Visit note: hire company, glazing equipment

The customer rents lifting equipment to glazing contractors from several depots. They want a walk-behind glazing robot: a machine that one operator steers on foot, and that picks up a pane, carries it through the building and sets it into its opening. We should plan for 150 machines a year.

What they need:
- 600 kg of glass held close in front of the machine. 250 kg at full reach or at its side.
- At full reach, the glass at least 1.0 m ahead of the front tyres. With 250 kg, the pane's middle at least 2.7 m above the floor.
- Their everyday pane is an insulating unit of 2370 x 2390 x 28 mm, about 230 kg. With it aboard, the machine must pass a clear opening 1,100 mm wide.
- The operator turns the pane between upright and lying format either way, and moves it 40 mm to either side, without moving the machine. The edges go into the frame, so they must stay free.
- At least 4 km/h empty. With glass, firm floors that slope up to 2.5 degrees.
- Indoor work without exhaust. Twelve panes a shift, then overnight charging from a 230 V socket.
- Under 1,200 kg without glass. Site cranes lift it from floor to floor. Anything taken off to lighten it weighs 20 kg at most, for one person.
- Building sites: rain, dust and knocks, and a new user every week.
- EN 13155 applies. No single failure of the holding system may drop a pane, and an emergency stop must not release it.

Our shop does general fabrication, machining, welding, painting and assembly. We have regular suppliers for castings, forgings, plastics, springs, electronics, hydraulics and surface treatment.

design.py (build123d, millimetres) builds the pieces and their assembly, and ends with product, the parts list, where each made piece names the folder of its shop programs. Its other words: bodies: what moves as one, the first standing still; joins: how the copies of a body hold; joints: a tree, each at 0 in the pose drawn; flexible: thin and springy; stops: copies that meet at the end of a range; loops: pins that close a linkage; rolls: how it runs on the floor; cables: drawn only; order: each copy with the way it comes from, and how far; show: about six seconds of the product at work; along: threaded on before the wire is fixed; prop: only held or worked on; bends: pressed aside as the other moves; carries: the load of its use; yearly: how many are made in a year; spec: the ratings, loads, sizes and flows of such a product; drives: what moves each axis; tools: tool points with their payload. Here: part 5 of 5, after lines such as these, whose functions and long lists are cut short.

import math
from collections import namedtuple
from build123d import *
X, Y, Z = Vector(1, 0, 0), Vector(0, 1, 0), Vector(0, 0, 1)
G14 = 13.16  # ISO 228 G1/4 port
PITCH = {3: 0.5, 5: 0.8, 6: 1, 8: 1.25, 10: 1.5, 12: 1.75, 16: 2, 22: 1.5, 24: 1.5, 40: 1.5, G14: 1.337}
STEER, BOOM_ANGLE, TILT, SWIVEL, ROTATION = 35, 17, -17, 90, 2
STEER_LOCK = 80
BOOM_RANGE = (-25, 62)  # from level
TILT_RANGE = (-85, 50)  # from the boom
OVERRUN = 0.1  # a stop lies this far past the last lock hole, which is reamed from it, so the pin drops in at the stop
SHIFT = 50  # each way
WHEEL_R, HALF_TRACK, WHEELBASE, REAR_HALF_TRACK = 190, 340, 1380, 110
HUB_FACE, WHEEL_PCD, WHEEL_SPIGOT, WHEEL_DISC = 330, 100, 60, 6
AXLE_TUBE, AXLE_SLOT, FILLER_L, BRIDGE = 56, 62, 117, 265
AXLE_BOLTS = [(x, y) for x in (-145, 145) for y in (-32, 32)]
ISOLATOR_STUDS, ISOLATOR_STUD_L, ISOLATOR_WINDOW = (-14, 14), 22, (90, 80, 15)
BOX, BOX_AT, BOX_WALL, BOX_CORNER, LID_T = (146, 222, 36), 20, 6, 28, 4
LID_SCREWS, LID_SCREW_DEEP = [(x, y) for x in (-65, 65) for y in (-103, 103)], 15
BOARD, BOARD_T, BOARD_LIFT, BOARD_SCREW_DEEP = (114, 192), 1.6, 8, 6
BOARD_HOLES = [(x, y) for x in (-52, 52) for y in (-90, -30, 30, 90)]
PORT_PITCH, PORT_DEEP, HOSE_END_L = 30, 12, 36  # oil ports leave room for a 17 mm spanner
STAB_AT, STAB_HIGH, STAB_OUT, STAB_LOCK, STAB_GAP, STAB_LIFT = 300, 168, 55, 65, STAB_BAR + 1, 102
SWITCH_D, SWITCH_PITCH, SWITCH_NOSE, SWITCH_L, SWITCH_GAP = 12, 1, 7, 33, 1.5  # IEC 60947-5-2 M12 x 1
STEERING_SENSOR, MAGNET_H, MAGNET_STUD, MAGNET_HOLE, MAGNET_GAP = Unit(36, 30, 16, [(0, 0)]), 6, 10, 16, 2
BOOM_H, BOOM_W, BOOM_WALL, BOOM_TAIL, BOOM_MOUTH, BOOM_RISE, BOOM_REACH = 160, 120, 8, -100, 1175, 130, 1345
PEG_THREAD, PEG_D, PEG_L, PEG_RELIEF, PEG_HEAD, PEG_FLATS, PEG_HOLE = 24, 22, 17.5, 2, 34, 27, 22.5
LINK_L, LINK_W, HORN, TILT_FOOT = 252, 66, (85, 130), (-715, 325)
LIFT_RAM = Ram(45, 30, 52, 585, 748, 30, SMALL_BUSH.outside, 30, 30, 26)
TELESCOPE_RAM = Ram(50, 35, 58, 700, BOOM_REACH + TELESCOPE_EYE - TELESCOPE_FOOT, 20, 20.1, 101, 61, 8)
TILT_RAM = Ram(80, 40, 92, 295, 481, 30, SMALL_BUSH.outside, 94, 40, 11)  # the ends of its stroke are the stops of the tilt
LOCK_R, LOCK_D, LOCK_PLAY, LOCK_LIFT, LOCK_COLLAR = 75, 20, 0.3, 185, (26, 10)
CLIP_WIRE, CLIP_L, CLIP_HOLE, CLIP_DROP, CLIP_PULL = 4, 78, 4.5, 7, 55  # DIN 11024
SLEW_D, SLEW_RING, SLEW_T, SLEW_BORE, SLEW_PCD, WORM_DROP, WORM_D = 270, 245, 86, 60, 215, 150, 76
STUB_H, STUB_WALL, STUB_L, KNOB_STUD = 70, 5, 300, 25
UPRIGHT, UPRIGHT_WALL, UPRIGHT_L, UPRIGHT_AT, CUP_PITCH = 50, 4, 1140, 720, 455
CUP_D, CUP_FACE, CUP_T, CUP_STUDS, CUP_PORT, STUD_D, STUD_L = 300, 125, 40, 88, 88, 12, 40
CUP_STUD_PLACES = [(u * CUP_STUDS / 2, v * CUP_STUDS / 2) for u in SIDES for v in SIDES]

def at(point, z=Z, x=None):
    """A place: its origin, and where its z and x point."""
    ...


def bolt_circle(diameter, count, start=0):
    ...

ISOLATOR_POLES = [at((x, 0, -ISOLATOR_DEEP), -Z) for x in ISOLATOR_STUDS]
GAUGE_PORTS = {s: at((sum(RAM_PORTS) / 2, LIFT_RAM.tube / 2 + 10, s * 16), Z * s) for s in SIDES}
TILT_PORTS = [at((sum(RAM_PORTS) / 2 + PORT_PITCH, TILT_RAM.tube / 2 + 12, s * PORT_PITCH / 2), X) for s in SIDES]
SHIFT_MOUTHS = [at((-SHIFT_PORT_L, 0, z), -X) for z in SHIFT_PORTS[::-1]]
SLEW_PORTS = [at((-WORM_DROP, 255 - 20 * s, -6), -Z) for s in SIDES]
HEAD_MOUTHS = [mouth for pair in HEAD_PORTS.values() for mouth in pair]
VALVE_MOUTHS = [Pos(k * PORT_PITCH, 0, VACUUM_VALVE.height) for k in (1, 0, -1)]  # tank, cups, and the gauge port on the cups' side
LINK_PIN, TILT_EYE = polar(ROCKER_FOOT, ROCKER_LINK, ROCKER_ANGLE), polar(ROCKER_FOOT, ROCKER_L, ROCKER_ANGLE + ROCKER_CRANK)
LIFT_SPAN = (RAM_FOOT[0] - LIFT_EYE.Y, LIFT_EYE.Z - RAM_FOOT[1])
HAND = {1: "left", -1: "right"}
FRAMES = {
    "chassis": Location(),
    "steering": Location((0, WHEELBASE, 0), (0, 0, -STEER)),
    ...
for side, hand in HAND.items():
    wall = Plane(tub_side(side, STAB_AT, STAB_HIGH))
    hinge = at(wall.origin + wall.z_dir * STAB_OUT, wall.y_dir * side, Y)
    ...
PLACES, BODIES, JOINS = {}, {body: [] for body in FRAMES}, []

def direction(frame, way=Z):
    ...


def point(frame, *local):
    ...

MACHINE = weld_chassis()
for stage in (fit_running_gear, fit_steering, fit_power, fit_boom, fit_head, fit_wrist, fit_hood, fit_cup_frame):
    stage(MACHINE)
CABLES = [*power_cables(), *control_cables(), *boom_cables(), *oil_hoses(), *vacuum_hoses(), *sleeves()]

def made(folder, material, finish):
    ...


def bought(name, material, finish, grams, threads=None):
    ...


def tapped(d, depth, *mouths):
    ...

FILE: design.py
def threaded(d, start, end):
    return [{"male": True, "d": d, "pitch": PITCH[d], "from": [0, 0, start], "to": [0, 0, end]}]


def studded(d, length):
    return threaded(d, 0, -length)


def joint(name, kind, on, moves, axis=Z, span=None, pose=0, **more):
    """A joint at the origin of the body that it moves; its range counts from the pose."""
    limits = {"range": [round(end - pose, 1) for end in span]} if span else {}
    return {"name": name, "type": kind, "on": on, "moves": moves, "at": point(FRAMES[moves]), "axis": direction(FRAMES[moves], axis), **limits, **more}


def ram_joints(name, on, ram, length):
    return [joint(f"{name} cylinder swing", "hinge", on, f"{name} barrel"),
            joint(f"{name} cylinder stroke", "slide", f"{name} barrel", f"{name} rod", X, (ram.closed, ram.closed + ram.stroke), length)]


def loop(first, second, *local):
    return {"between": [first, second], "at": point(FRAMES[first], *local), "axis": direction(FRAMES[first])}


S235, S355, DC01, ALLOY = "mild steel S235", "structural steel S355", "steel DC01", "alloy steel 42CrMo4"
RED, DARK, GREY, LIGHT, RIM, ZINC = "#ee1040 paint", "#2e3036 paint", "#7c808c paint", "#b0aca8 paint", "#cfd0d6 paint", "zinc steel"
COMPOSITE = "mild steel strip with sintered bronze and PTFE lining"
TAPER_BEARING = "taper roller bearing 32008, 40 x 68 x 19"
GAUGE = "vacuum gauge 50, -1 to 0 bar, G1/4 below"
DRIVE_WHEEL = "foam-filled block-tread wheel 380 x 150, 5 x 100 rim, 900 kg"
REAR_WHEEL = "foam-filled industrial ribbed wheel 380 x 100, 10 ply, with two sealed 6207 ball bearings, 900 kg"
TRANSAXLE = "transaxle: brushless motor 24 V 2.2 kW with Hall encoder, 40:1 gearbox, limited-slip differential, 140 N m rated and a 200 N m spring brake at each wheel"
# Cylinders have catalogue bores and rods; strokes and eyes are made to order.
LIFT_CYLINDER = "hydraulic cylinder 45/30 x 585, bushed eyes for 30 mm pins, load-holding valve, 210 bar"
TELESCOPE_CYLINDER = "hydraulic cylinder 50/35 x 700 with stop tube and linear encoder, eyes for 20 mm pins, load-holding valve, 100 bar relief on the push side, 210 bar"
TILT_CYLINDER = "hydraulic cylinder 80/40 x 295 with linear encoder, bushed eyes for 30 mm pins, load-holding valve, 210 bar"
SHIFT_CYLINDER = "hydraulic cylinder 32/20 x 100, front flange, load-holding valve, 210 bar"
SLEW_DRIVE = "worm slew drive 73:1, self-locking, four-point ball slewing bearing 13 kN m, with 50 cm3 orbital hydraulic motor and multi-turn absolute encoder"
SUCTION_CUP = "vacuum suction cup 300 mm for glass, aluminium plate, NBR seal, G1/4"
PANE = "insulating glass unit 2370 x 2390, 8-12-8"
ENERGY_CHAIN = "energy chain 58 x 30, bend radius 70, with end brackets"
TILLER_UNIT = "tiller head 24 V with throttle, belly button, drive key and emergency stop, CAN"
ENCLOSURE = "die-cast enclosure 222 x 146 x 40 with feet, gasket and membrane breather, lid cut to order, IP66"
HEADER = "sealed upright board header, {} ways, 4 mm pitch, 17 A, polarised, with flange seal, IP67"
PLUG = "sealed latching plug, {} ways, 4 mm pitch, 0.5 to 1.5 mm2, polarised, IP67"

APPROACH = 600

product = {
    "name": "Glass installation lifting robot",
    "yearly": 150,
    "pieces": {
        "Tub": made("tub", S235, RED),
        "Front plate": made("front_plate", S235, RED),
        "Slot filler": made("slot_filler", S235, RED),
        "Fender plate": made("fender_plate", S235, RED),
        "Fender wing": made("fender_wing", S235, RED),
        "Chain tray": made("chain_tray", S235, RED),
        "Hose saddle": made("hose_saddle", S235, RED),
        "Hood top": made("hood_top", DC01, RED),
        "Hood side": made("hood_side", DC01, RED),
        "Rear panel": made("rear_panel", DC01, RED),
        "Sensor bracket": made("sensor_bracket", S235, RED),
        "Frame plate": made("frame_plate", S355, RED),
        "Bulkhead": made("bulkhead", S355, RED),
        "Bulkhead wing": made("bulkhead_wing", S355, RED),
        "Tub rib": made("tub_rib", S355, RED),
        "Axle bridge": made("axle_bridge", S355, RED),
        "Battery tray": made("battery_tray", S355, RED),
        "Hood tab": made("hood_tab", S355, RED),
        "Spine plate": made("spine_plate", S355, RED),
        "Sole plate": made("sole_plate", S355, RED),
        "Deck": made("deck", S355, RED),
        "Mast": made("mast", S355, RED),
        "Mast cap": made("mast_cap", S355, RED),
        "Mast head": made("mast_head", S355, RED),
        "Stop post": made("stop_post", S355, RED),
        "Ballast bar": made("ballast_bar", S355, RED),
        "Stabiliser lug": made("stabiliser_lug", S355, RED),
        "Stabiliser stop": made("stabiliser_stop", S355, RED),
        "Lock switch tab": made("switch_tab", S355, RED),
        "Outer boom": made("outer_boom", S355, RED),
        "Mouth collar": made("mouth_collar", S355, RED),
        "Boom cheek": made("boom_cheek", S355, RED),
        "Boom cap": made("boom_cap", S355, RED),
        "Accumulator hanger": made("accumulator_hanger", S355, RED),
        "Valve shelf": made("valve_shelf", S355, RED),
        "Screw tab": made("screw_tab", S355, RED),
        "Mouth shim": made("mouth_shim", "galvanised steel DX51D", ZINC),
        "Tail shim": made("tail_shim", "galvanised steel DX51D", ZINC),
        "Handle sleeve": made("handle_sleeve", S235, ZINC),
        "Eye bolt pad": made("eye_bolt_pad", S355, RED),
        "Pendant hook": made("pendant_hook", S355, DARK),
        "Ballast plate": made("ballast_plate", S235, LIGHT),
        "Shelf": made("shelf", S235, ZINC),
        "Pin cap": made("pin_cap", S235, ZINC),
        "Pin keeper": made("pin_keeper", S355, DARK),
        "Stabiliser root": made("stabiliser_root", S355, LIGHT),
        "Stabiliser arm": made("stabiliser_arm", S355, LIGHT),
        "Stabiliser end": made("stabiliser_end", S355, LIGHT),
        "Roller axle": made("roller_axle", S355, LIGHT),
        "Steering housing": made("steering_housing", S355, DARK),
        "Steering leg": made("steering_leg", S355, DARK),
        "Tiller hub": made("tiller_hub", S355, DARK),
        "Inner boom": made("inner_boom", S355, DARK),
        "Nose plate": made("nose_plate", S355, DARK),
        "Nose packer": made("nose_packer", S355, DARK),
        "Manifold pad": made("manifold_pad", S355, DARK),
        "Nose tie": made("nose_tie", S355, DARK),
        "Chain arm": made("chain_arm", S355, DARK),
        "Union block": made("union_block", S355, DARK),
        "Rocker plate": made("rocker_plate", S355, DARK),
        "Tilt link": made("tilt_link", S355, DARK),
        "Head cheek": made("head_cheek", S355, DARK),
        "Index plate": made("index_plate", S355, DARK),
        "Head web": made("head_web", S355, DARK),
        "Switch tab": made("switch_tab", S355, DARK),
        "Arm plate": made("arm_plate", S355, DARK),
        "Arm web": made("arm_web", S355, DARK),
        "Slide back": made("slide_back", S355, DARK),
        "Slide end": made("slide_end", S355, DARK),
        "Carriage lug": made("carriage_lug", S355, DARK),
        "Carriage plate": made("carriage_plate", S355, DARK),
        "Hub plate": made("hub_plate", S355, DARK),
        "Crossbeam": made("crossbeam", S355, DARK),
        "Beam collar": made("beam_collar", S355, DARK),
        "Kingpin": made("kingpin", S355, DARK),
        "Tiller": made("tiller", S235, DARK),
        "Upright": made("upright", S355, GREY),
        "Upright stub": made("upright_stub", S355, GREY),
        "Upright gusset": made("upright_gusset", S355, GREY),
        "Upright strap": made("upright_strap", S355, GREY),
        "Strap eye": made("strap_eye", S355, GREY),
        "Strap peg": made("strap_peg", S355, RED),
        "Cup stem": made("cup_stem", S355, ZINC),
        "Cup carrier": made("cup_carrier", S355, ZINC),
        "Guide handle": made("guide_handle", S355, ZINC) | {"threads": threaded(10, -UPRIGHT + 4, -UPRIGHT - 16)},
        "Rear axle": made("rear_axle", ALLOY, ZINC),
        "Swivel lock pin": made("swivel_lock_pin", ALLOY, ZINC),
        "Stabiliser lock pin": made("stabiliser_lock_pin", ALLOY, ZINC),
        "Guide bar": made("guide_bar", ALLOY, "chrome"),
        "Mouth pad": made("mouth_pad", "PA6", "black plastic"),
        "Pad peg, thread lock": made("pad_peg", ALLOY, ZINC) | {"threads": threaded(PEG_THREAD, -PEG_RELIEF, -BOOM_WALL)},
        "Tail pad": made("tail_pad", "PA6", "black plastic"),
        "Cowl": made("cowl", "ASA", "black plastic"),
        "Battery pad": made("battery_pad", "foam", "black rubber"),
        "Vacuum manifold": made("vacuum_manifold", "aluminium 6061-T6", "black anodised aluminium"),
        "Cup spring": made("cup_spring", "stainless steel 304", "stainless steel"),
        "Control board": made("control_board", "FR4", "green"),
        "Main boss": made("main_boss", S355, RED),
        "Ram boss": made("ram_boss", S355, RED),
        "Swivel boss": made("swivel_boss", S355, DARK),
        "Horn boss": made("horn_boss", S355, DARK),
        "Rocker boss": made("rocker_boss", S355, DARK),
        "Link boss": made("link_boss", S355, DARK),
        "Main pin": made("main_pin", ALLOY, ZINC),
        "Swivel pin": made("swivel_pin", ALLOY, ZINC),
        "Lift pin": made("lift_pin", ALLOY, ZINC),
        "Horn pin": made("horn_pin", ALLOY, ZINC),
        "Nose pin": made("nose_pin", ALLOY, ZINC),
        "Rocker pin": made("rocker_pin", ALLOY, ZINC),
        "Telescope foot pin": made("telescope_foot_pin", ALLOY, ZINC),
        "Telescope eye pin": made("telescope_eye_pin", ALLOY, ZINC),
        "Stabiliser pin": made("stabiliser_pin", ALLOY, ZINC),
        "Upright pin": made("upright_pin", ALLOY, ZINC),
        "Pin bolt, thread lock": {"bought": "ISO4017 M10x25"},
        "Panel bolt, thread lock": {"bought": "ISO4017 M8x16"},
        "Housing bolt, thread lock": {"bought": "ISO4017 M8x20"},
        "Wheel bolt, thread lock": {"bought": "ISO4017 M12x25"},
        "Tiller bolt": {"bought": "ISO4017 M10x80"},
        "Cross bolt": {"bought": "ISO4017 M10x65"},
        "Flange screw, thread lock": {"bought": "ISO4762 M12x30"},
        "Cylinder screw, thread lock": {"bought": "ISO4762 M10x25"},
        "Foot screw, thread lock": {"bought": "ISO4762 M8x16"},
        "Manifold screw, thread lock": {"bought": "ISO4762 M6x40"},
        "Chain screw": {"bought": "ISO4762 M5x16"},
        "Earth bolt": {"bought": "ISO4017 M8x12"},
        "Unit screw, thread lock": {"bought": "ISO4762 M5x8"},
        "Board screw": {"bought": "ISO4762 M3x6"},
        "Lid screw": {"bought": "ISO4762 M5x16"},
        "Hood screw, thread lock": {"bought": "ISO7380 M6x10"},
        "Cowl screw": {"bought": "ISO7380 M5x12"},
        "Panel earth screw": {"bought": "ISO7380 M5x10"},
        "Lock nut": {"bought": "ISO7040 M10"},
        "Small lock nut": {"bought": "ISO7040 M5"},
        "Stud washer": {"bought": "ISO7089 M10"},
        "Large washer": bought("large washer ISO7093 M10, 30 x 2.5", "steel", ZINC, 12),
        "Panel nut": bought("hex lock nut M22x1.5, 27 across flats", "brass", "nickel", 10, tapped(22, 5, Pos(0, 0, 5))),
        "Accumulator nut": bought("bulkhead lock nut M22x1.5, 30 across flats", "steel", ZINC, 25, tapped(22, 8, Pos(0, 0, 8))),
        "Weld stud": bought("weld stud M5 x 12, ISO 13918 PT, steel 4.8, copper plated", S235, "copper plated steel", 1.62, threaded(5, 2, 12)),
        "Cup stud": bought("shoulder screw 12 x 40, M10, ISO 7379, 12.9, zinc flake, thread lock", "alloy steel 12.9", "zinc flake steel", 58, studded(10, 16)),
        "Main bush": bought("flanged composite bush 40 x 44 x 26, flange 53", COMPOSITE, "tin-plated steel", 64),
        "Link bush": bought("flanged composite bush 30 x 34 x 16, flange 42", COMPOSITE, "tin-plated steel", 31),
        "Bearing cup": bought(TAPER_BEARING, "bearing steel 100Cr6", "ground steel", 89),
        "Bearing cone": bought(TAPER_BEARING, "bearing steel 100Cr6", "ground steel", 181),
        "Bearing nut": bought("self-locking shaft nut KM8, M40x1.5", "steel", ZINC, 85, tapped(40, 9, Pos(0, 0, 9))),
        "Cup knob": bought("star knob 40, M10 threaded bush", "pa6, glass-filled", "#d8304c plastic", 28, tapped(10, 18, at((0, 0, 0), -Z))),
        "Clamp knob": bought("star knob 40, M8 x 25 stud", "pa6, glass-filled", "#d8304c plastic", 32, studded(8, KNOB_STUD)),
        "Ballast knob": bought("star knob 63, M10 x 25 stud", "pa6, glass-filled", "#f59a23 plastic", 75, studded(10, KNOB_STUD)),
        "Ball knob": bought("ball knob 32 with M8 stud", "phenolic plastic", "black plastic", 30, studded(8, 12)),
        "Eye bolt": bought("swivel eye bolt M16, grade 8, 1500 kg in any direction", "forged alloy steel", "#f2702c paint", 300, studded(16, 27)),
        "Swivel clip": bought("R-clip 4 mm, for 16 to 20 mm pin, DIN11024, zinc-plated", "spring steel", ZINC, 18) | {"flexible": True},
        "Bearing seal": bought("Nilos sealing ring for bearing 32008, 40 x 66 x 0.3", "steel", ZINC, 6),
        "Overload sensor": bought("pressure transducer 250 bar, G1/4, 24 V, 4 to 20 mA, IP67", "stainless steel", "stainless steel", 70, studded(G14, 10)),
        "Inclinometer": bought("two-axis inclinometer 24 V, angle sensor with two channels, CAN, IP67", "aluminium", "aluminium", 90),
        "Steering sensor": bought("contactless steering angle sensor 24 V, two channels, CAN, IP67", "pa6", "black plastic", 50),
        "Steering magnet": bought("screw-in position magnet M8 for a contactless angle sensor, thread lock", "aluminium", "aluminium", 7, studded(8, MAGNET_STUD)),
        "Proximity switch": bought("inductive proximity switch M12x1, 24 V, 4 mm, normally open, with lock nut, IP67", "brass", "nickel", 28, [studded(SWITCH_D, SWITCH_NOSE)[0] | {"pitch": SWITCH_PITCH}]),
        "Earth lug": bought("crimp ring terminal M8 for 2 x 1.5 mm2, serrated", "copper", "tin-plated steel", 0.9),
        "Panel earth lug": bought("crimp ring terminal M5 for 1.5 mm2, serrated", "copper", "tin-plated steel", 0.5),
        "Carriage grommet": bought("grommet strip for 16 mm plate, closed to a ring of 40", "rubber EPDM", "black rubber", 7),
        "Tube plug": bought("ribbed end plug for tube 50 x 50 x 4", "polyethylene", "black plastic", 15),
        "Handle grip": bought("push-on grip for an 18 mm bar", "rubber EPDM", "black rubber", 36),
        "Bulkhead grommet": bought("grommet strip for 8 mm plate, closed to a ring 40 x 84", "rubber EPDM", "black rubber", 9),
        "Saddle grommet": bought("grommet strip for 5 mm plate, closed to a ring 58 x 46", "rubber EPDM", "black rubber", 7),
        "Mast grommet": bought("grommet strip for 8 mm plate, closed to a ring 84 x 64", "rubber EPDM", "black rubber", 10),
        "Cap grommet": bought("grommet strip for 5 mm plate, closed to a ring 54 x 66", "rubber EPDM", "black rubber", 8),
        "Tail grommet": bought("grommet strip for 5 mm plate, closed to a ring 56 x 66", "rubber EPDM", "black rubber", 8),
        "Deck grommet": bought("grommet strip for 10 mm plate, closed to a ring 108 x 92", "rubber EPDM", "black rubber", 16),
        "Shelf grommet": bought("grommet strip for 5 mm plate, closed to a ring 56 x 100", "rubber EPDM", "black rubber", 10),
        "Beam grommet": bought("open grommet for a 24 mm hole in 4 mm plate", "rubber EPDM", "black rubber", 3),
        "Tiller grommet": bought("open grommet for a 14 mm hole in 3 mm plate", "rubber EPDM", "black rubber", 2),
        "Tub grommet": bought("open grommet for a 16 mm hole in 5 mm plate", "rubber EPDM", "black rubber", 2),
        "Tub plug": bought("blind grommet for a 20 mm hole in 5 mm plate", "rubber EPDM", "#902038 rubber", 2),
        "Hose fitting": bought("vacuum fitting G1/4 with union nut for 8 mm tube, straight", "brass", "nickel", 23, studded(G14, 7)),
        "Cup coupling": bought("self-sealing vacuum quick coupling G1/4, with plug for 8 mm tube", "brass", "brass", 52, studded(G14, 7)),
        "Hose end": bought("crimped swivel hose end DN6, G1/4, 17 across flats, 400 bar", "steel", ZINC, 40, studded(G14, 10)),
        "Port plug": bought("screw plug DIN908 G1/4 with seal", "steel", ZINC, 13, studded(G14, 8)),
        "Gauge case": bought(GAUGE, "steel", "black paint", 93, studded(G14, 9)),
        "Gauge dial": bought(GAUGE, "aluminium", "white paint", 2),
        "Drive tyre": bought(DRIVE_WHEEL, "rubber", "black rubber", 10000),
        "Drive rim": bought(DRIVE_WHEEL, "steel", RIM, 3800),
        "Rear tyre": bought(REAR_WHEEL, "rubber", "black rubber", 7000),
        "Rear rim": bought(REAR_WHEEL, "steel", RIM, 3400),
        "Rear wheel bearing": bought(REAR_WHEEL, "bearing steel 100Cr6", "ground steel", 550),
        "Stabiliser roller": bought("cast nylon wheel 100 x 40, bore 25, plain bearing, 700 kg", "pa6", "#4a4644 plastic", 270),
        "Transaxle": bought(TRANSAXLE, "aluminium", "grey paint", 37000, tapped(12, 26, *[Pos(x, y, BRIDGE - WHEEL_R) for x, y in AXLE_BOLTS])),
        "Half shaft": bought(TRANSAXLE, "steel", ZINC, 3200, tapped(12, 18, *[Pos(*p) for p in bolt_circle(WHEEL_PCD, 5)])),
        "Lift barrel": bought(LIFT_CYLINDER, "steel", "chrome", 4200, tapped(G14, PORT_DEEP, *GAUGE_PORTS.values())),
        "Lift rod": bought(LIFT_CYLINDER, "steel, hard chromed", "chrome", 4300),
        "Lift eye bush": bought(LIFT_CYLINDER, COMPOSITE, "tin-plated steel", 46),
        "Telescope barrel": bought(TELESCOPE_CYLINDER, "steel", DARK, 12000),
        "Telescope rod": bought(TELESCOPE_CYLINDER, "steel, hard chromed", "chrome", 9400),
        "Tilt barrel": bought(TILT_CYLINDER, "steel", DARK, 8600, tapped(G14, PORT_DEEP, *TILT_PORTS)),
        "Tilt rod": bought(TILT_CYLINDER, "steel, hard chromed", "chrome", 5400),
        "Tilt eye bush": bought(TILT_CYLINDER, COMPOSITE, "tin-plated steel", 61),
        "Shift barrel": bought(SHIFT_CYLINDER, "steel", DARK, 1700, tapped(G14, PORT_DEEP, *SHIFT_MOUTHS)),
        "Shift rod": bought(SHIFT_CYLINDER, "steel, hard chromed", "chrome", 560, studded(12, 18)),
        "Slew housing": bought(SLEW_DRIVE, "ductile iron", "black paint", 19200, tapped(12, 22, *[at(p, -Z) for p in bolt_circle(SLEW_PCD, 6)]) + tapped(G14, PORT_DEEP, *SLEW_PORTS)),
        "Slew ring": bought(SLEW_DRIVE, "steel", "black paint", 9000, tapped(12, 20, *[Pos(*p, SLEW_T) for p in bolt_circle(SLEW_PCD, 6)])),
        "Accumulator": bought("piston accumulator 0.5 l, 250 bar, M22x1.5 neck", "steel", "#45444a paint", 3800, studded(22, 24)),
        "Mast valve bank": bought("proportional valve bank 24 V, 210 bar, lift, telescope and head supply, normally open dump valve, bus drivers with separate coil supply", "aluminium", "#4c5058 paint", 6000),
        "Head valve bank": bought("proportional valve bank 24 V, 210 bar, tilt, shift and rotation, 115 bar cross-port reliefs on rotation, bus drivers with separate coil supply", "aluminium", DARK, 3750, tapped(G14, PORT_DEEP, *HEAD_MOUTHS)),
        "Power pack": bought("hydraulic power pack 24 V 2 kW, 6 l/min, 210 bar relief, 6 l tank, start relay", "steel", "black paint", 19000),
        "Vacuum tank": bought("vacuum reservoir 0.8 l with check valve, filter and a switch that stops the pump at -0.8 and starts it at -0.75 bar", "aluminium", "grey paint", 800, studded(8, 8)),
        "Vacuum pump": bought("diaphragm vacuum pump 24 V 48 W, 35 l/min, -85 kPa, suppressed", "aluminium", "grey paint", 1300),
        "Vacuum valve": bought("bistable 3/2 vacuum valve G1/4, two coils 24 V 4.8 W, with position contact, gauge port and filtered vent, IP65", "aluminium", "aluminium", 260, tapped(G14, PORT_DEEP, *VALVE_MOUTHS)),
        "Vacuum sensor": bought("vacuum transducer -1 to 0 bar, G1/4, 24 V, 4 to 20 mA and an NPN output that is on beyond -0.7 bar, IP67", "stainless steel", "stainless steel", 80, studded(G14, 10)),
        "Suction cup plate": bought(SUCTION_CUP, "aluminium", "black paint", 2000, tapped(10, 16, *[at(p, -Z) for p in CUP_STUD_PLACES]) + tapped(G14, 12, at((CUP_PORT, 0), -Z))),
        "Suction cup seal": bought(SUCTION_CUP, "rubber NBR", "#4a4040 rubber", 1300),
        "Safety strap": bought("glass safety strap 35 mm x 6 m with ratchet, two snap hooks and two edge guards, 1000 daN", "polyester webbing", "black cloth", 600),
        "Glass pane": bought(PANE, "glass", "clear", 222000) | {"prop": True},
        "Pane edge seal": bought(PANE, "polysulphide", "black plastic", 5000) | {"prop": True},
        "Chain lower run": bought(ENERGY_CHAIN, "pa6", "black plastic", 900),
        "Chain upper run": bought(ENERGY_CHAIN, "pa6", "black plastic", 1000),
        "Battery": bought("sealed lead-acid AGM battery 12 V 100 Ah", "lead", "dark grey plastic", 30000),
        "Terminal cover": bought("push-on insulating boot for an 18 mm post", "rubber EPDM", "black rubber", 12),
        "Battery isolator": bought("isolator switch 24 V 250 A, flange mounted, lockable, two M10 studs, IP67", "pa6", "black plastic", 190,
                                   [stud | {"male": True} for stud in tapped(10, -ISOLATOR_STUD_L, *ISOLATOR_POLES)]),
        "Isolator boot": bought("push-on insulating boot for the back of an isolator switch", "rubber EPDM", "black rubber", 16),
        "Cable lug": bought("tubular crimp lug M10 for 35 mm2", "copper", "tin-plated steel", 20),
        "Traction controller": bought("brushless traction controller 24 V, 175 A rated, 350 A peak, with brake output, enable and charge inhibit inputs and CAN", "aluminium", "aluminium", 1500),
        "Charger": bought("sealed class II battery charger 230 V to 24 V 20 A, with 6.3 A input fuse and interlock relay, 270 x 144 x 56", "aluminium", "black paint", 3400),
        "Main contactor": bought("DC contactor 24 V 250 A with auxiliary contact", "pa6", "black plastic", 430),
        "Main fuse": bought("covered fuse holder with a 250 A slow MEGA link on M8 studs 51 apart", "pa6", "black plastic", 130),
        "Fuse block": bought("covered two-way blade fuse block with 25 A charger and 15 A control fuses", "pa6", "black plastic", 70),
        "Box lid": bought(ENCLOSURE, "aluminium", "aluminium", 300),
        "Box gasket": bought(ENCLOSURE, "silicone rubber", "black rubber", 4),
        "Power header": bought(HEADER.format(8), "pa6, glass-filled", "black plastic", 26),
        "Power plug": bought(PLUG.format(8), "pa6, glass-filled", "black plastic", 18),
        "Chassis header": bought(HEADER.format(14), "pa6, glass-filled", "black plastic", 32),
        "Chassis plug": bought(PLUG.format(14), "pa6, glass-filled", "black plastic", 24),
        "Vacuum header": bought(HEADER.format(23), "pa6, glass-filled", "black plastic", 41),
        "Vacuum plug": bought(PLUG.format(23), "pa6, glass-filled", "black plastic", 33),
        "Rear header": bought(HEADER.format(35), "pa6, glass-filled", "black plastic", 53),
        "Rear plug": bought(PLUG.format(35), "pa6, glass-filled", "black plastic", 45),
        "Control box": bought(ENCLOSURE, "aluminium", "aluminium", 700,
                              tapped(3, BOARD_SCREW_DEEP, *[Pos(x, y, BOARD_LIFT) for x, y in BOARD_HOLES]) + tapped(5, LID_SCREW_DEEP, *[Pos(x, y, BOX[2]) for x, y in LID_SCREWS])),
        "Key switch": bought("key switch 22 mm, 24 V 10 A", "pa6", "black plastic", 45, studded(22, 14)),
        "Charging inlet": bought("sealed mains inlet 22 mm, 230 V 10 A, 2 poles and earth, with cap", "pa6", "blue plastic", 35, studded(22, 14)),
        "Alarm lamp": bought("signal lamp with buzzer 22 mm, 24 V, red", "pa6", "red plastic", 30, studded(22, 14)),
        "Reserve buzzer": bought("piezo buzzer 22 mm, 2 to 5 V, 5 mA, 85 dB, IP65", "pa6", "black plastic", 20, studded(22, 14)),
        "Battery gauge": bought("charge indicator with LED bar, 22 mm, 24 V", "pa6", "black plastic", 25, studded(22, 14)),
        "Emergency stop button": bought("emergency stop button 22 mm, 40 mm head, latching, 2 NC", "pa6", "red plastic", 56, studded(22, 14)),
        "Tiller head": bought(TILLER_UNIT, "pa6", "black plastic", 1100),
        "Throttle": bought(TILLER_UNIT, "pa6", "#f5b93c plastic", 40),
        "Belly button": bought(TILLER_UNIT, "pa6", "red plastic", 25),
        "Tiller key": bought(TILLER_UNIT, "brass", "nickel", 40),
        "Tiller stop button": bought(TILLER_UNIT, "pa6", "red plastic", 20),
        "Pendant": bought("cordless radio remote control, 12 keys and emergency stop, magnet back", "pa6", "black plastic", 520),
        "Radio receiver": bought("radio receiver 24 V, CAN, two stop relays and a release relay, IP66", "pa6", "black plastic", 220),
    },
    "bodies": BODIES,
    "joins": JOINS,  # welds are MAG fillets, TIG on the hood, and only on the front side of the mouth collar; vacuum holds the pane, which has no join
    "joints": [
        joint("lift", "hinge", "chassis", "boom", Z, BOOM_RANGE, BOOM_ANGLE),
        joint("telescope", "slide", "boom", "inner boom", X, (0, TELESCOPE_RAM.stroke)),
        joint("tilt", "hinge", "inner boom", "head", Z, TILT_RANGE, TILT),
        joint("swivel", "hinge", "head", "swivel arm", Y, (-90 - OVERRUN, 90 + OVERRUN), -SWIVEL, after={"swivel clip": CLIP_PULL, "swivel lock": LOCK_LIFT}, holds_by=["Swivel lock pin-1", "Index plate-1"]),
        joint("swivel lock", "slide", "swivel arm", "swivel lock", Z, (0, 210), comes_out=True, after={"swivel clip": CLIP_PULL}, holds_by="hand"),  # let go, it drops onto its collar
        joint("swivel clip", "slide", "swivel arm", "swivel clip", -X, (0, CLIP_PULL), comes_out=True, holds_by=["Swivel clip-1", "Swivel lock pin-1"]),
        joint("side shift", "slide", "swivel arm", "carriage", Z, (-SHIFT, SHIFT)),
        joint("rotation", "hinge", "carriage", "cup frame", X, (-180, 180), ROTATION),
        joint("steering", "hinge", "chassis", "steering", Z, (-STEER_LOCK, STEER_LOCK), -STEER, holds_by="hand"),
        joint("rocker", "hinge", "inner boom", "rocker"),
        joint("tilt link", "hinge", "rocker", "tilt link"),
        *ram_joints("tilt", "inner boom", TILT_RAM, math.dist(TILT_FOOT, TILT_EYE)),
        *[each for k, (side, hand) in enumerate(HAND.items(), 1) for each in (
            joint(f"{hand} wheel", "hinge", "chassis", f"{hand} wheel", Z * side),
            joint(f"{hand} rear wheel", "hinge", "steering", f"{hand} rear wheel", Z * side),
            *ram_joints(f"{hand} lift", "chassis", LIFT_RAM, math.hypot(*LIFT_SPAN)),
            joint(f"{hand} stabiliser", "hinge", "chassis", f"{hand} stabiliser", -Z * side, (0, 90 + OVERRUN), after={f"{hand} stabiliser lock": STAB_LIFT},
                  holds_by=[f"Stabiliser lock pin-{k}", f"Stabiliser lug-{2 * k}"]),
            joint(f"{hand} stabiliser lock", "slide", f"{hand} stabiliser", f"{hand} stabiliser lock", Z, (0, STAB_LIFT), comes_out=True),
            joint(f"{hand} roller", "hinge", f"{hand} stabiliser", f"{hand} roller"))],
    ],
    "bends": [["Swivel clip-1", "Swivel lock pin-1"]],
    "loops": [loop("left lift rod", "boom"), loop("right lift rod", "boom"), loop("tilt rod", "rocker"), loop("tilt link", "head", LINK_L, 0)],
    "stops": [{"joint": "steering", "at": STEER - STEER_LOCK, "between": ["Tiller-1", "Stop post-1"]},
              {"joint": "steering", "at": STEER + STEER_LOCK, "between": ["Tiller-1", "Stop post-2"]},
              {"joint": "swivel", "at": SWIVEL - 90 - OVERRUN, "between": ["Arm plate-1", "Head cheek-1"]},
              {"joint": "swivel", "at": SWIVEL + 90 + OVERRUN, "between": ["Arm plate-1", "Head cheek-2"]},
              *[{"joint": f"{hand} stabiliser", "at": 90 + OVERRUN, "between": [f"Stabiliser root-{k}", f"Stabiliser stop-{k}"]} for k, hand in enumerate(HAND.values(), 1)]],
    # Cylinders are rated at 180 bar and peak at the 210 bar relief.
    "drives": [  # the brakes are load-holding valves, the slew's worm, and a spring brake on each half shaft
        {"joint": "lift", "by": ["Lift barrel-1", "Lift rod-1"], "rated": 23600, "peak": 27500, "speed": 3, "brake": True},  # both cylinders, near level; 18000 fully down, where 600 kg ask 16200
        {"joint": "telescope", "by": ["Telescope barrel-1", "Telescope rod-1"], "rated": 18000, "peak": 19600, "speed": 25, "brake": True},  # rated pull, and push at its own relief; dry pads drag 14300 at most
        {"joint": "tilt", "by": ["Tilt barrel-1", "Tilt rod-1"], "rated": 7000, "peak": 8200, "speed": 5, "brake": True},  # least with the pane upright; 5350 tipped fully down
        {"joint": "side shift", "by": ["Shift barrel-1", "Shift rod-1"], "rated": 8800, "peak": 10200, "speed": 10, "brake": True},
        {"joint": "rotation", "by": ["Slew housing-1", "Slew ring-1"], "rated": 1500, "peak": 2000, "speed": 8, "brake": True},  # rated at 87 bar, peak at its own 115 bar reliefs
        *[{"joint": f"{hand} wheel", "by": ["Transaxle-1", f"Half shaft-{k}"], "rated": 140, "peak": 400, "speed": 420, "brake": True, "with": f"{HAND[-side]} wheel"}
          for k, (side, hand) in enumerate(HAND.items(), 1)],
    ],

    # Load limiter: the board works out load and reach from both lift pressures, boom angle, telescope stroke and tilt. It allows
    #   600 kg drawn in and 250 kg run out with the head pinned straight ahead, and 250 kg with the head anywhere else;
    #   over 325 kg, no more than 100 mm of lift until the operator confirms on the pendant that both safety straps are on;
    #   at any weight, no more than 100 mm of lift until the operator confirms on the pendant that the pane is dry under the cups;
    #   unless both stabilisers are out and pinned, 250 kg, the telescope in and the boom under 20 degrees, so that no swing of the head by hand overturns the machine;
    #   3 degrees of lean with a load, which is driven at 2 km/h at most, slower with the steering angle so that it yaws 12 degrees a second at most, and braked with 200 N m a wheel at most;
    #   with a stabiliser unpinned and the head swung aside, 1.5 degrees of lean, the head 10 degrees above level and 6 degrees a second of yaw: at full lock it tips at 3.6 degrees.
    #   Beyond these, or if a sensor fails, the alarm sounds and only moves back toward safety run.
    "tools": [{"on": "Crossbeam-1", "at": point(FRAMES["cup frame"], CUP_FACE, 0, 0), "payload_kg": 600}],  # straight ahead and drawn in
    "carries": [{"on": [f"Suction cup plate-{k + 1}" for k in range(len(PLACES["Suction cup plate"]))], "newtons": 5900}],
    "rolls": {"along": [0, -1, 0], "wheels": [["left wheel", "Drive tyre-1"], ["right wheel", "Drive tyre-2"]]},  # it also rolls on the two steered rear wheels
    # Supply rails
    #   Battery, 24 V 100 Ah: two 12 V blocks in series through the isolator. The 20 A charger feeds it through a 25 A fuse (4 mm2), from the mains inlet (3 x 1.5 mm2), whose earth goes to a bolt on the chassis and a stud on the panel.
    #   Drives, 24 V 250 A: main fuse and contactor, 35 mm2, to the traction controller (110 A, 315 A for seconds at peak torque) and the power pack's start relay (120 A), which work in turn.
    #   Board, 24 V 15 A: fuse block, 2 x 1.5 mm2. Each vacuum pump has its own 4 A fuse ahead of the key. Control has 5 A through the key switch, and each lead that leaves the hood has a fuse of its own.
    #   Watch, 24 V 1 A: live while the key is on or either vacuum valve stands at grip. It feeds the alarm, both vacuum sensors and the logic.
    #   Safe, 24 V 4 A: from control through two force-guided relays in series, to the contactor's coil, the pack's relay, the traction enable, all oil valve coils and the coils of the vacuum valves.
    #   Logic, 5 V 1 A: the converter on the board. Reserve, 3 V: a cell on the board sounds the reserve buzzer if the alarm has no supply or the controller is dead while a valve stands at grip.
    #   Oil, 180 bar 6 l/min: power pack, mast valve bank, and through the energy chain to the head valve bank. Without current the dump valve empties pump line and accumulator.
    #   Vacuum, -0.75 to -0.8 bar: two circuits of three cups. Along dry glass six 286 mm lips hold 14.4 kN, and one circuit alone, off centre, 6.4 kN.
    #     That is twice the load up to 325 kg. A heavier pane also hangs in the two safety straps, the positive holding device of EN 13155: 3.5 kN each at 600 kg, of 10 rated.
    #     Each circuit runs pump, check valve, tank, vacuum valve, manifold, cups. At release the valve shuts the tank and vents the cups; without current it stays where it is.
    # Loads and inputs
    #   Traction motor: traction controller, three 35 mm2 phases. Both spring brakes and the Hall encoder: the same controller, one bus cable.
    #   Charging interlock: the charger's relay contact, one cord to the traction controller's inhibit input. It opens on mains: the motor gets no current and the brakes stay on, as with a broken cord.
    #   Power pack motor: its start relay, on the board's pack output, one cord. The contactor's coil and auxiliary contact: an output and an input, one cord.
    #   Lift and telescope cylinders: mast valve bank. Tilt, shift and slew: head valve bank. Two hoses each; load-holding valves and the worm are their brakes.
    #   Valve coils: the drivers in each bank, on the safe core of the bus cable from the board's rear plug, up the mast and through the chain.
    #   Both inclinometers, the steering sensor and the encoders of telescope, tilt and rotation: the same bus. Rotation is stopped at 180 degrees each way. Swivel switch: an input of the head's bank, one cord.
    #   Two overload sensors, and on each stabiliser one switch for the arm and one for its lock pin: an input of the board and a cord each.
    #   Two vacuum pumps (2 A): a MOSFET each, worked by its tank's switch without the controller, while the key is on or its valve stands at grip. A cord to each pump and switch.
    #   Two vacuum valves: a MOSFET for both grip coils, and one for each release coil, fed through a relay in the receiver that takes two keys together. One cable each, with the position contact.
    #   Two vacuum sensors, on the cups' side: an analogue input each, and a switched output that holds the alarm off. A cord each.
    #   Alarm lamp with buzzer: alarm output, one cord. It sounds without key or controller when a gripping circuit is short of -0.7 bar, and through the controller for low battery and overload.
    #   Reserve buzzer and battery gauge: a cord each.
    #   Throttle and belly button: tiller head, bus cable in the tiller. Keys: the cordless pendant, by radio to the receiver and its bus cable.
    #   Stop buttons on panel, tiller and pendant: two loops of opposite polarity, a relay each. A stop, or a lost radio link, takes the safe rail away: motors stop, brakes fall in, valves shut and the oil is dumped. Vacuum and alarm go on working.
    "cables": CABLES,  # oil and vacuum hoses are among them; hose ends behind the nose, battery lugs, the plugs at the far ends and ties are not drawn
    "order": MACHINE.steps,  # weldments are bored and coated before anything is fitted, and the cables under the hood are laid before it goes on
    "show": [
        {"move": {"steering": STEER}, "seconds": 0.4},
        {"move": {"roll": APPROACH, **{f"{hand} rear wheel": round(math.degrees(APPROACH / WHEEL_R)) for hand in HAND.values()}}, "seconds": 0.9},
        *[{"move": {f"{hand} {name}": value for hand in HAND.values()}, "seconds": seconds}
          for name, value, seconds in (("stabiliser lock", STAB_LIFT, 0.2), ("stabiliser", 90, 0.5), ("stabiliser lock", 0, 0.2))],
        {"move": {"telescope": 700, "lift": 8, "tilt": -8}, "seconds": 1},
        {"move": {"swivel clip": CLIP_PULL}, "seconds": 0.2},
        {"move": {"swivel lock": LOCK_LIFT}, "seconds": 0.2},
        {"move": {"swivel": 90}, "seconds": 1.1},
        {"move": {"swivel lock": 0}, "seconds": 0.2},
        {"move": {"swivel clip": 0}, "seconds": 0.2},
        {"move": {"rotation": 88}, "seconds": 1},
        {"move": {"lift": 28, "tilt": -28}, "seconds": 1},
        {"move": {"side shift": 45}, "seconds": 0.5},
    ],
    "spec": {"grams": 1190000, "volts": 24},  # 960 kg with ballast, plus the 230 kg pane
}
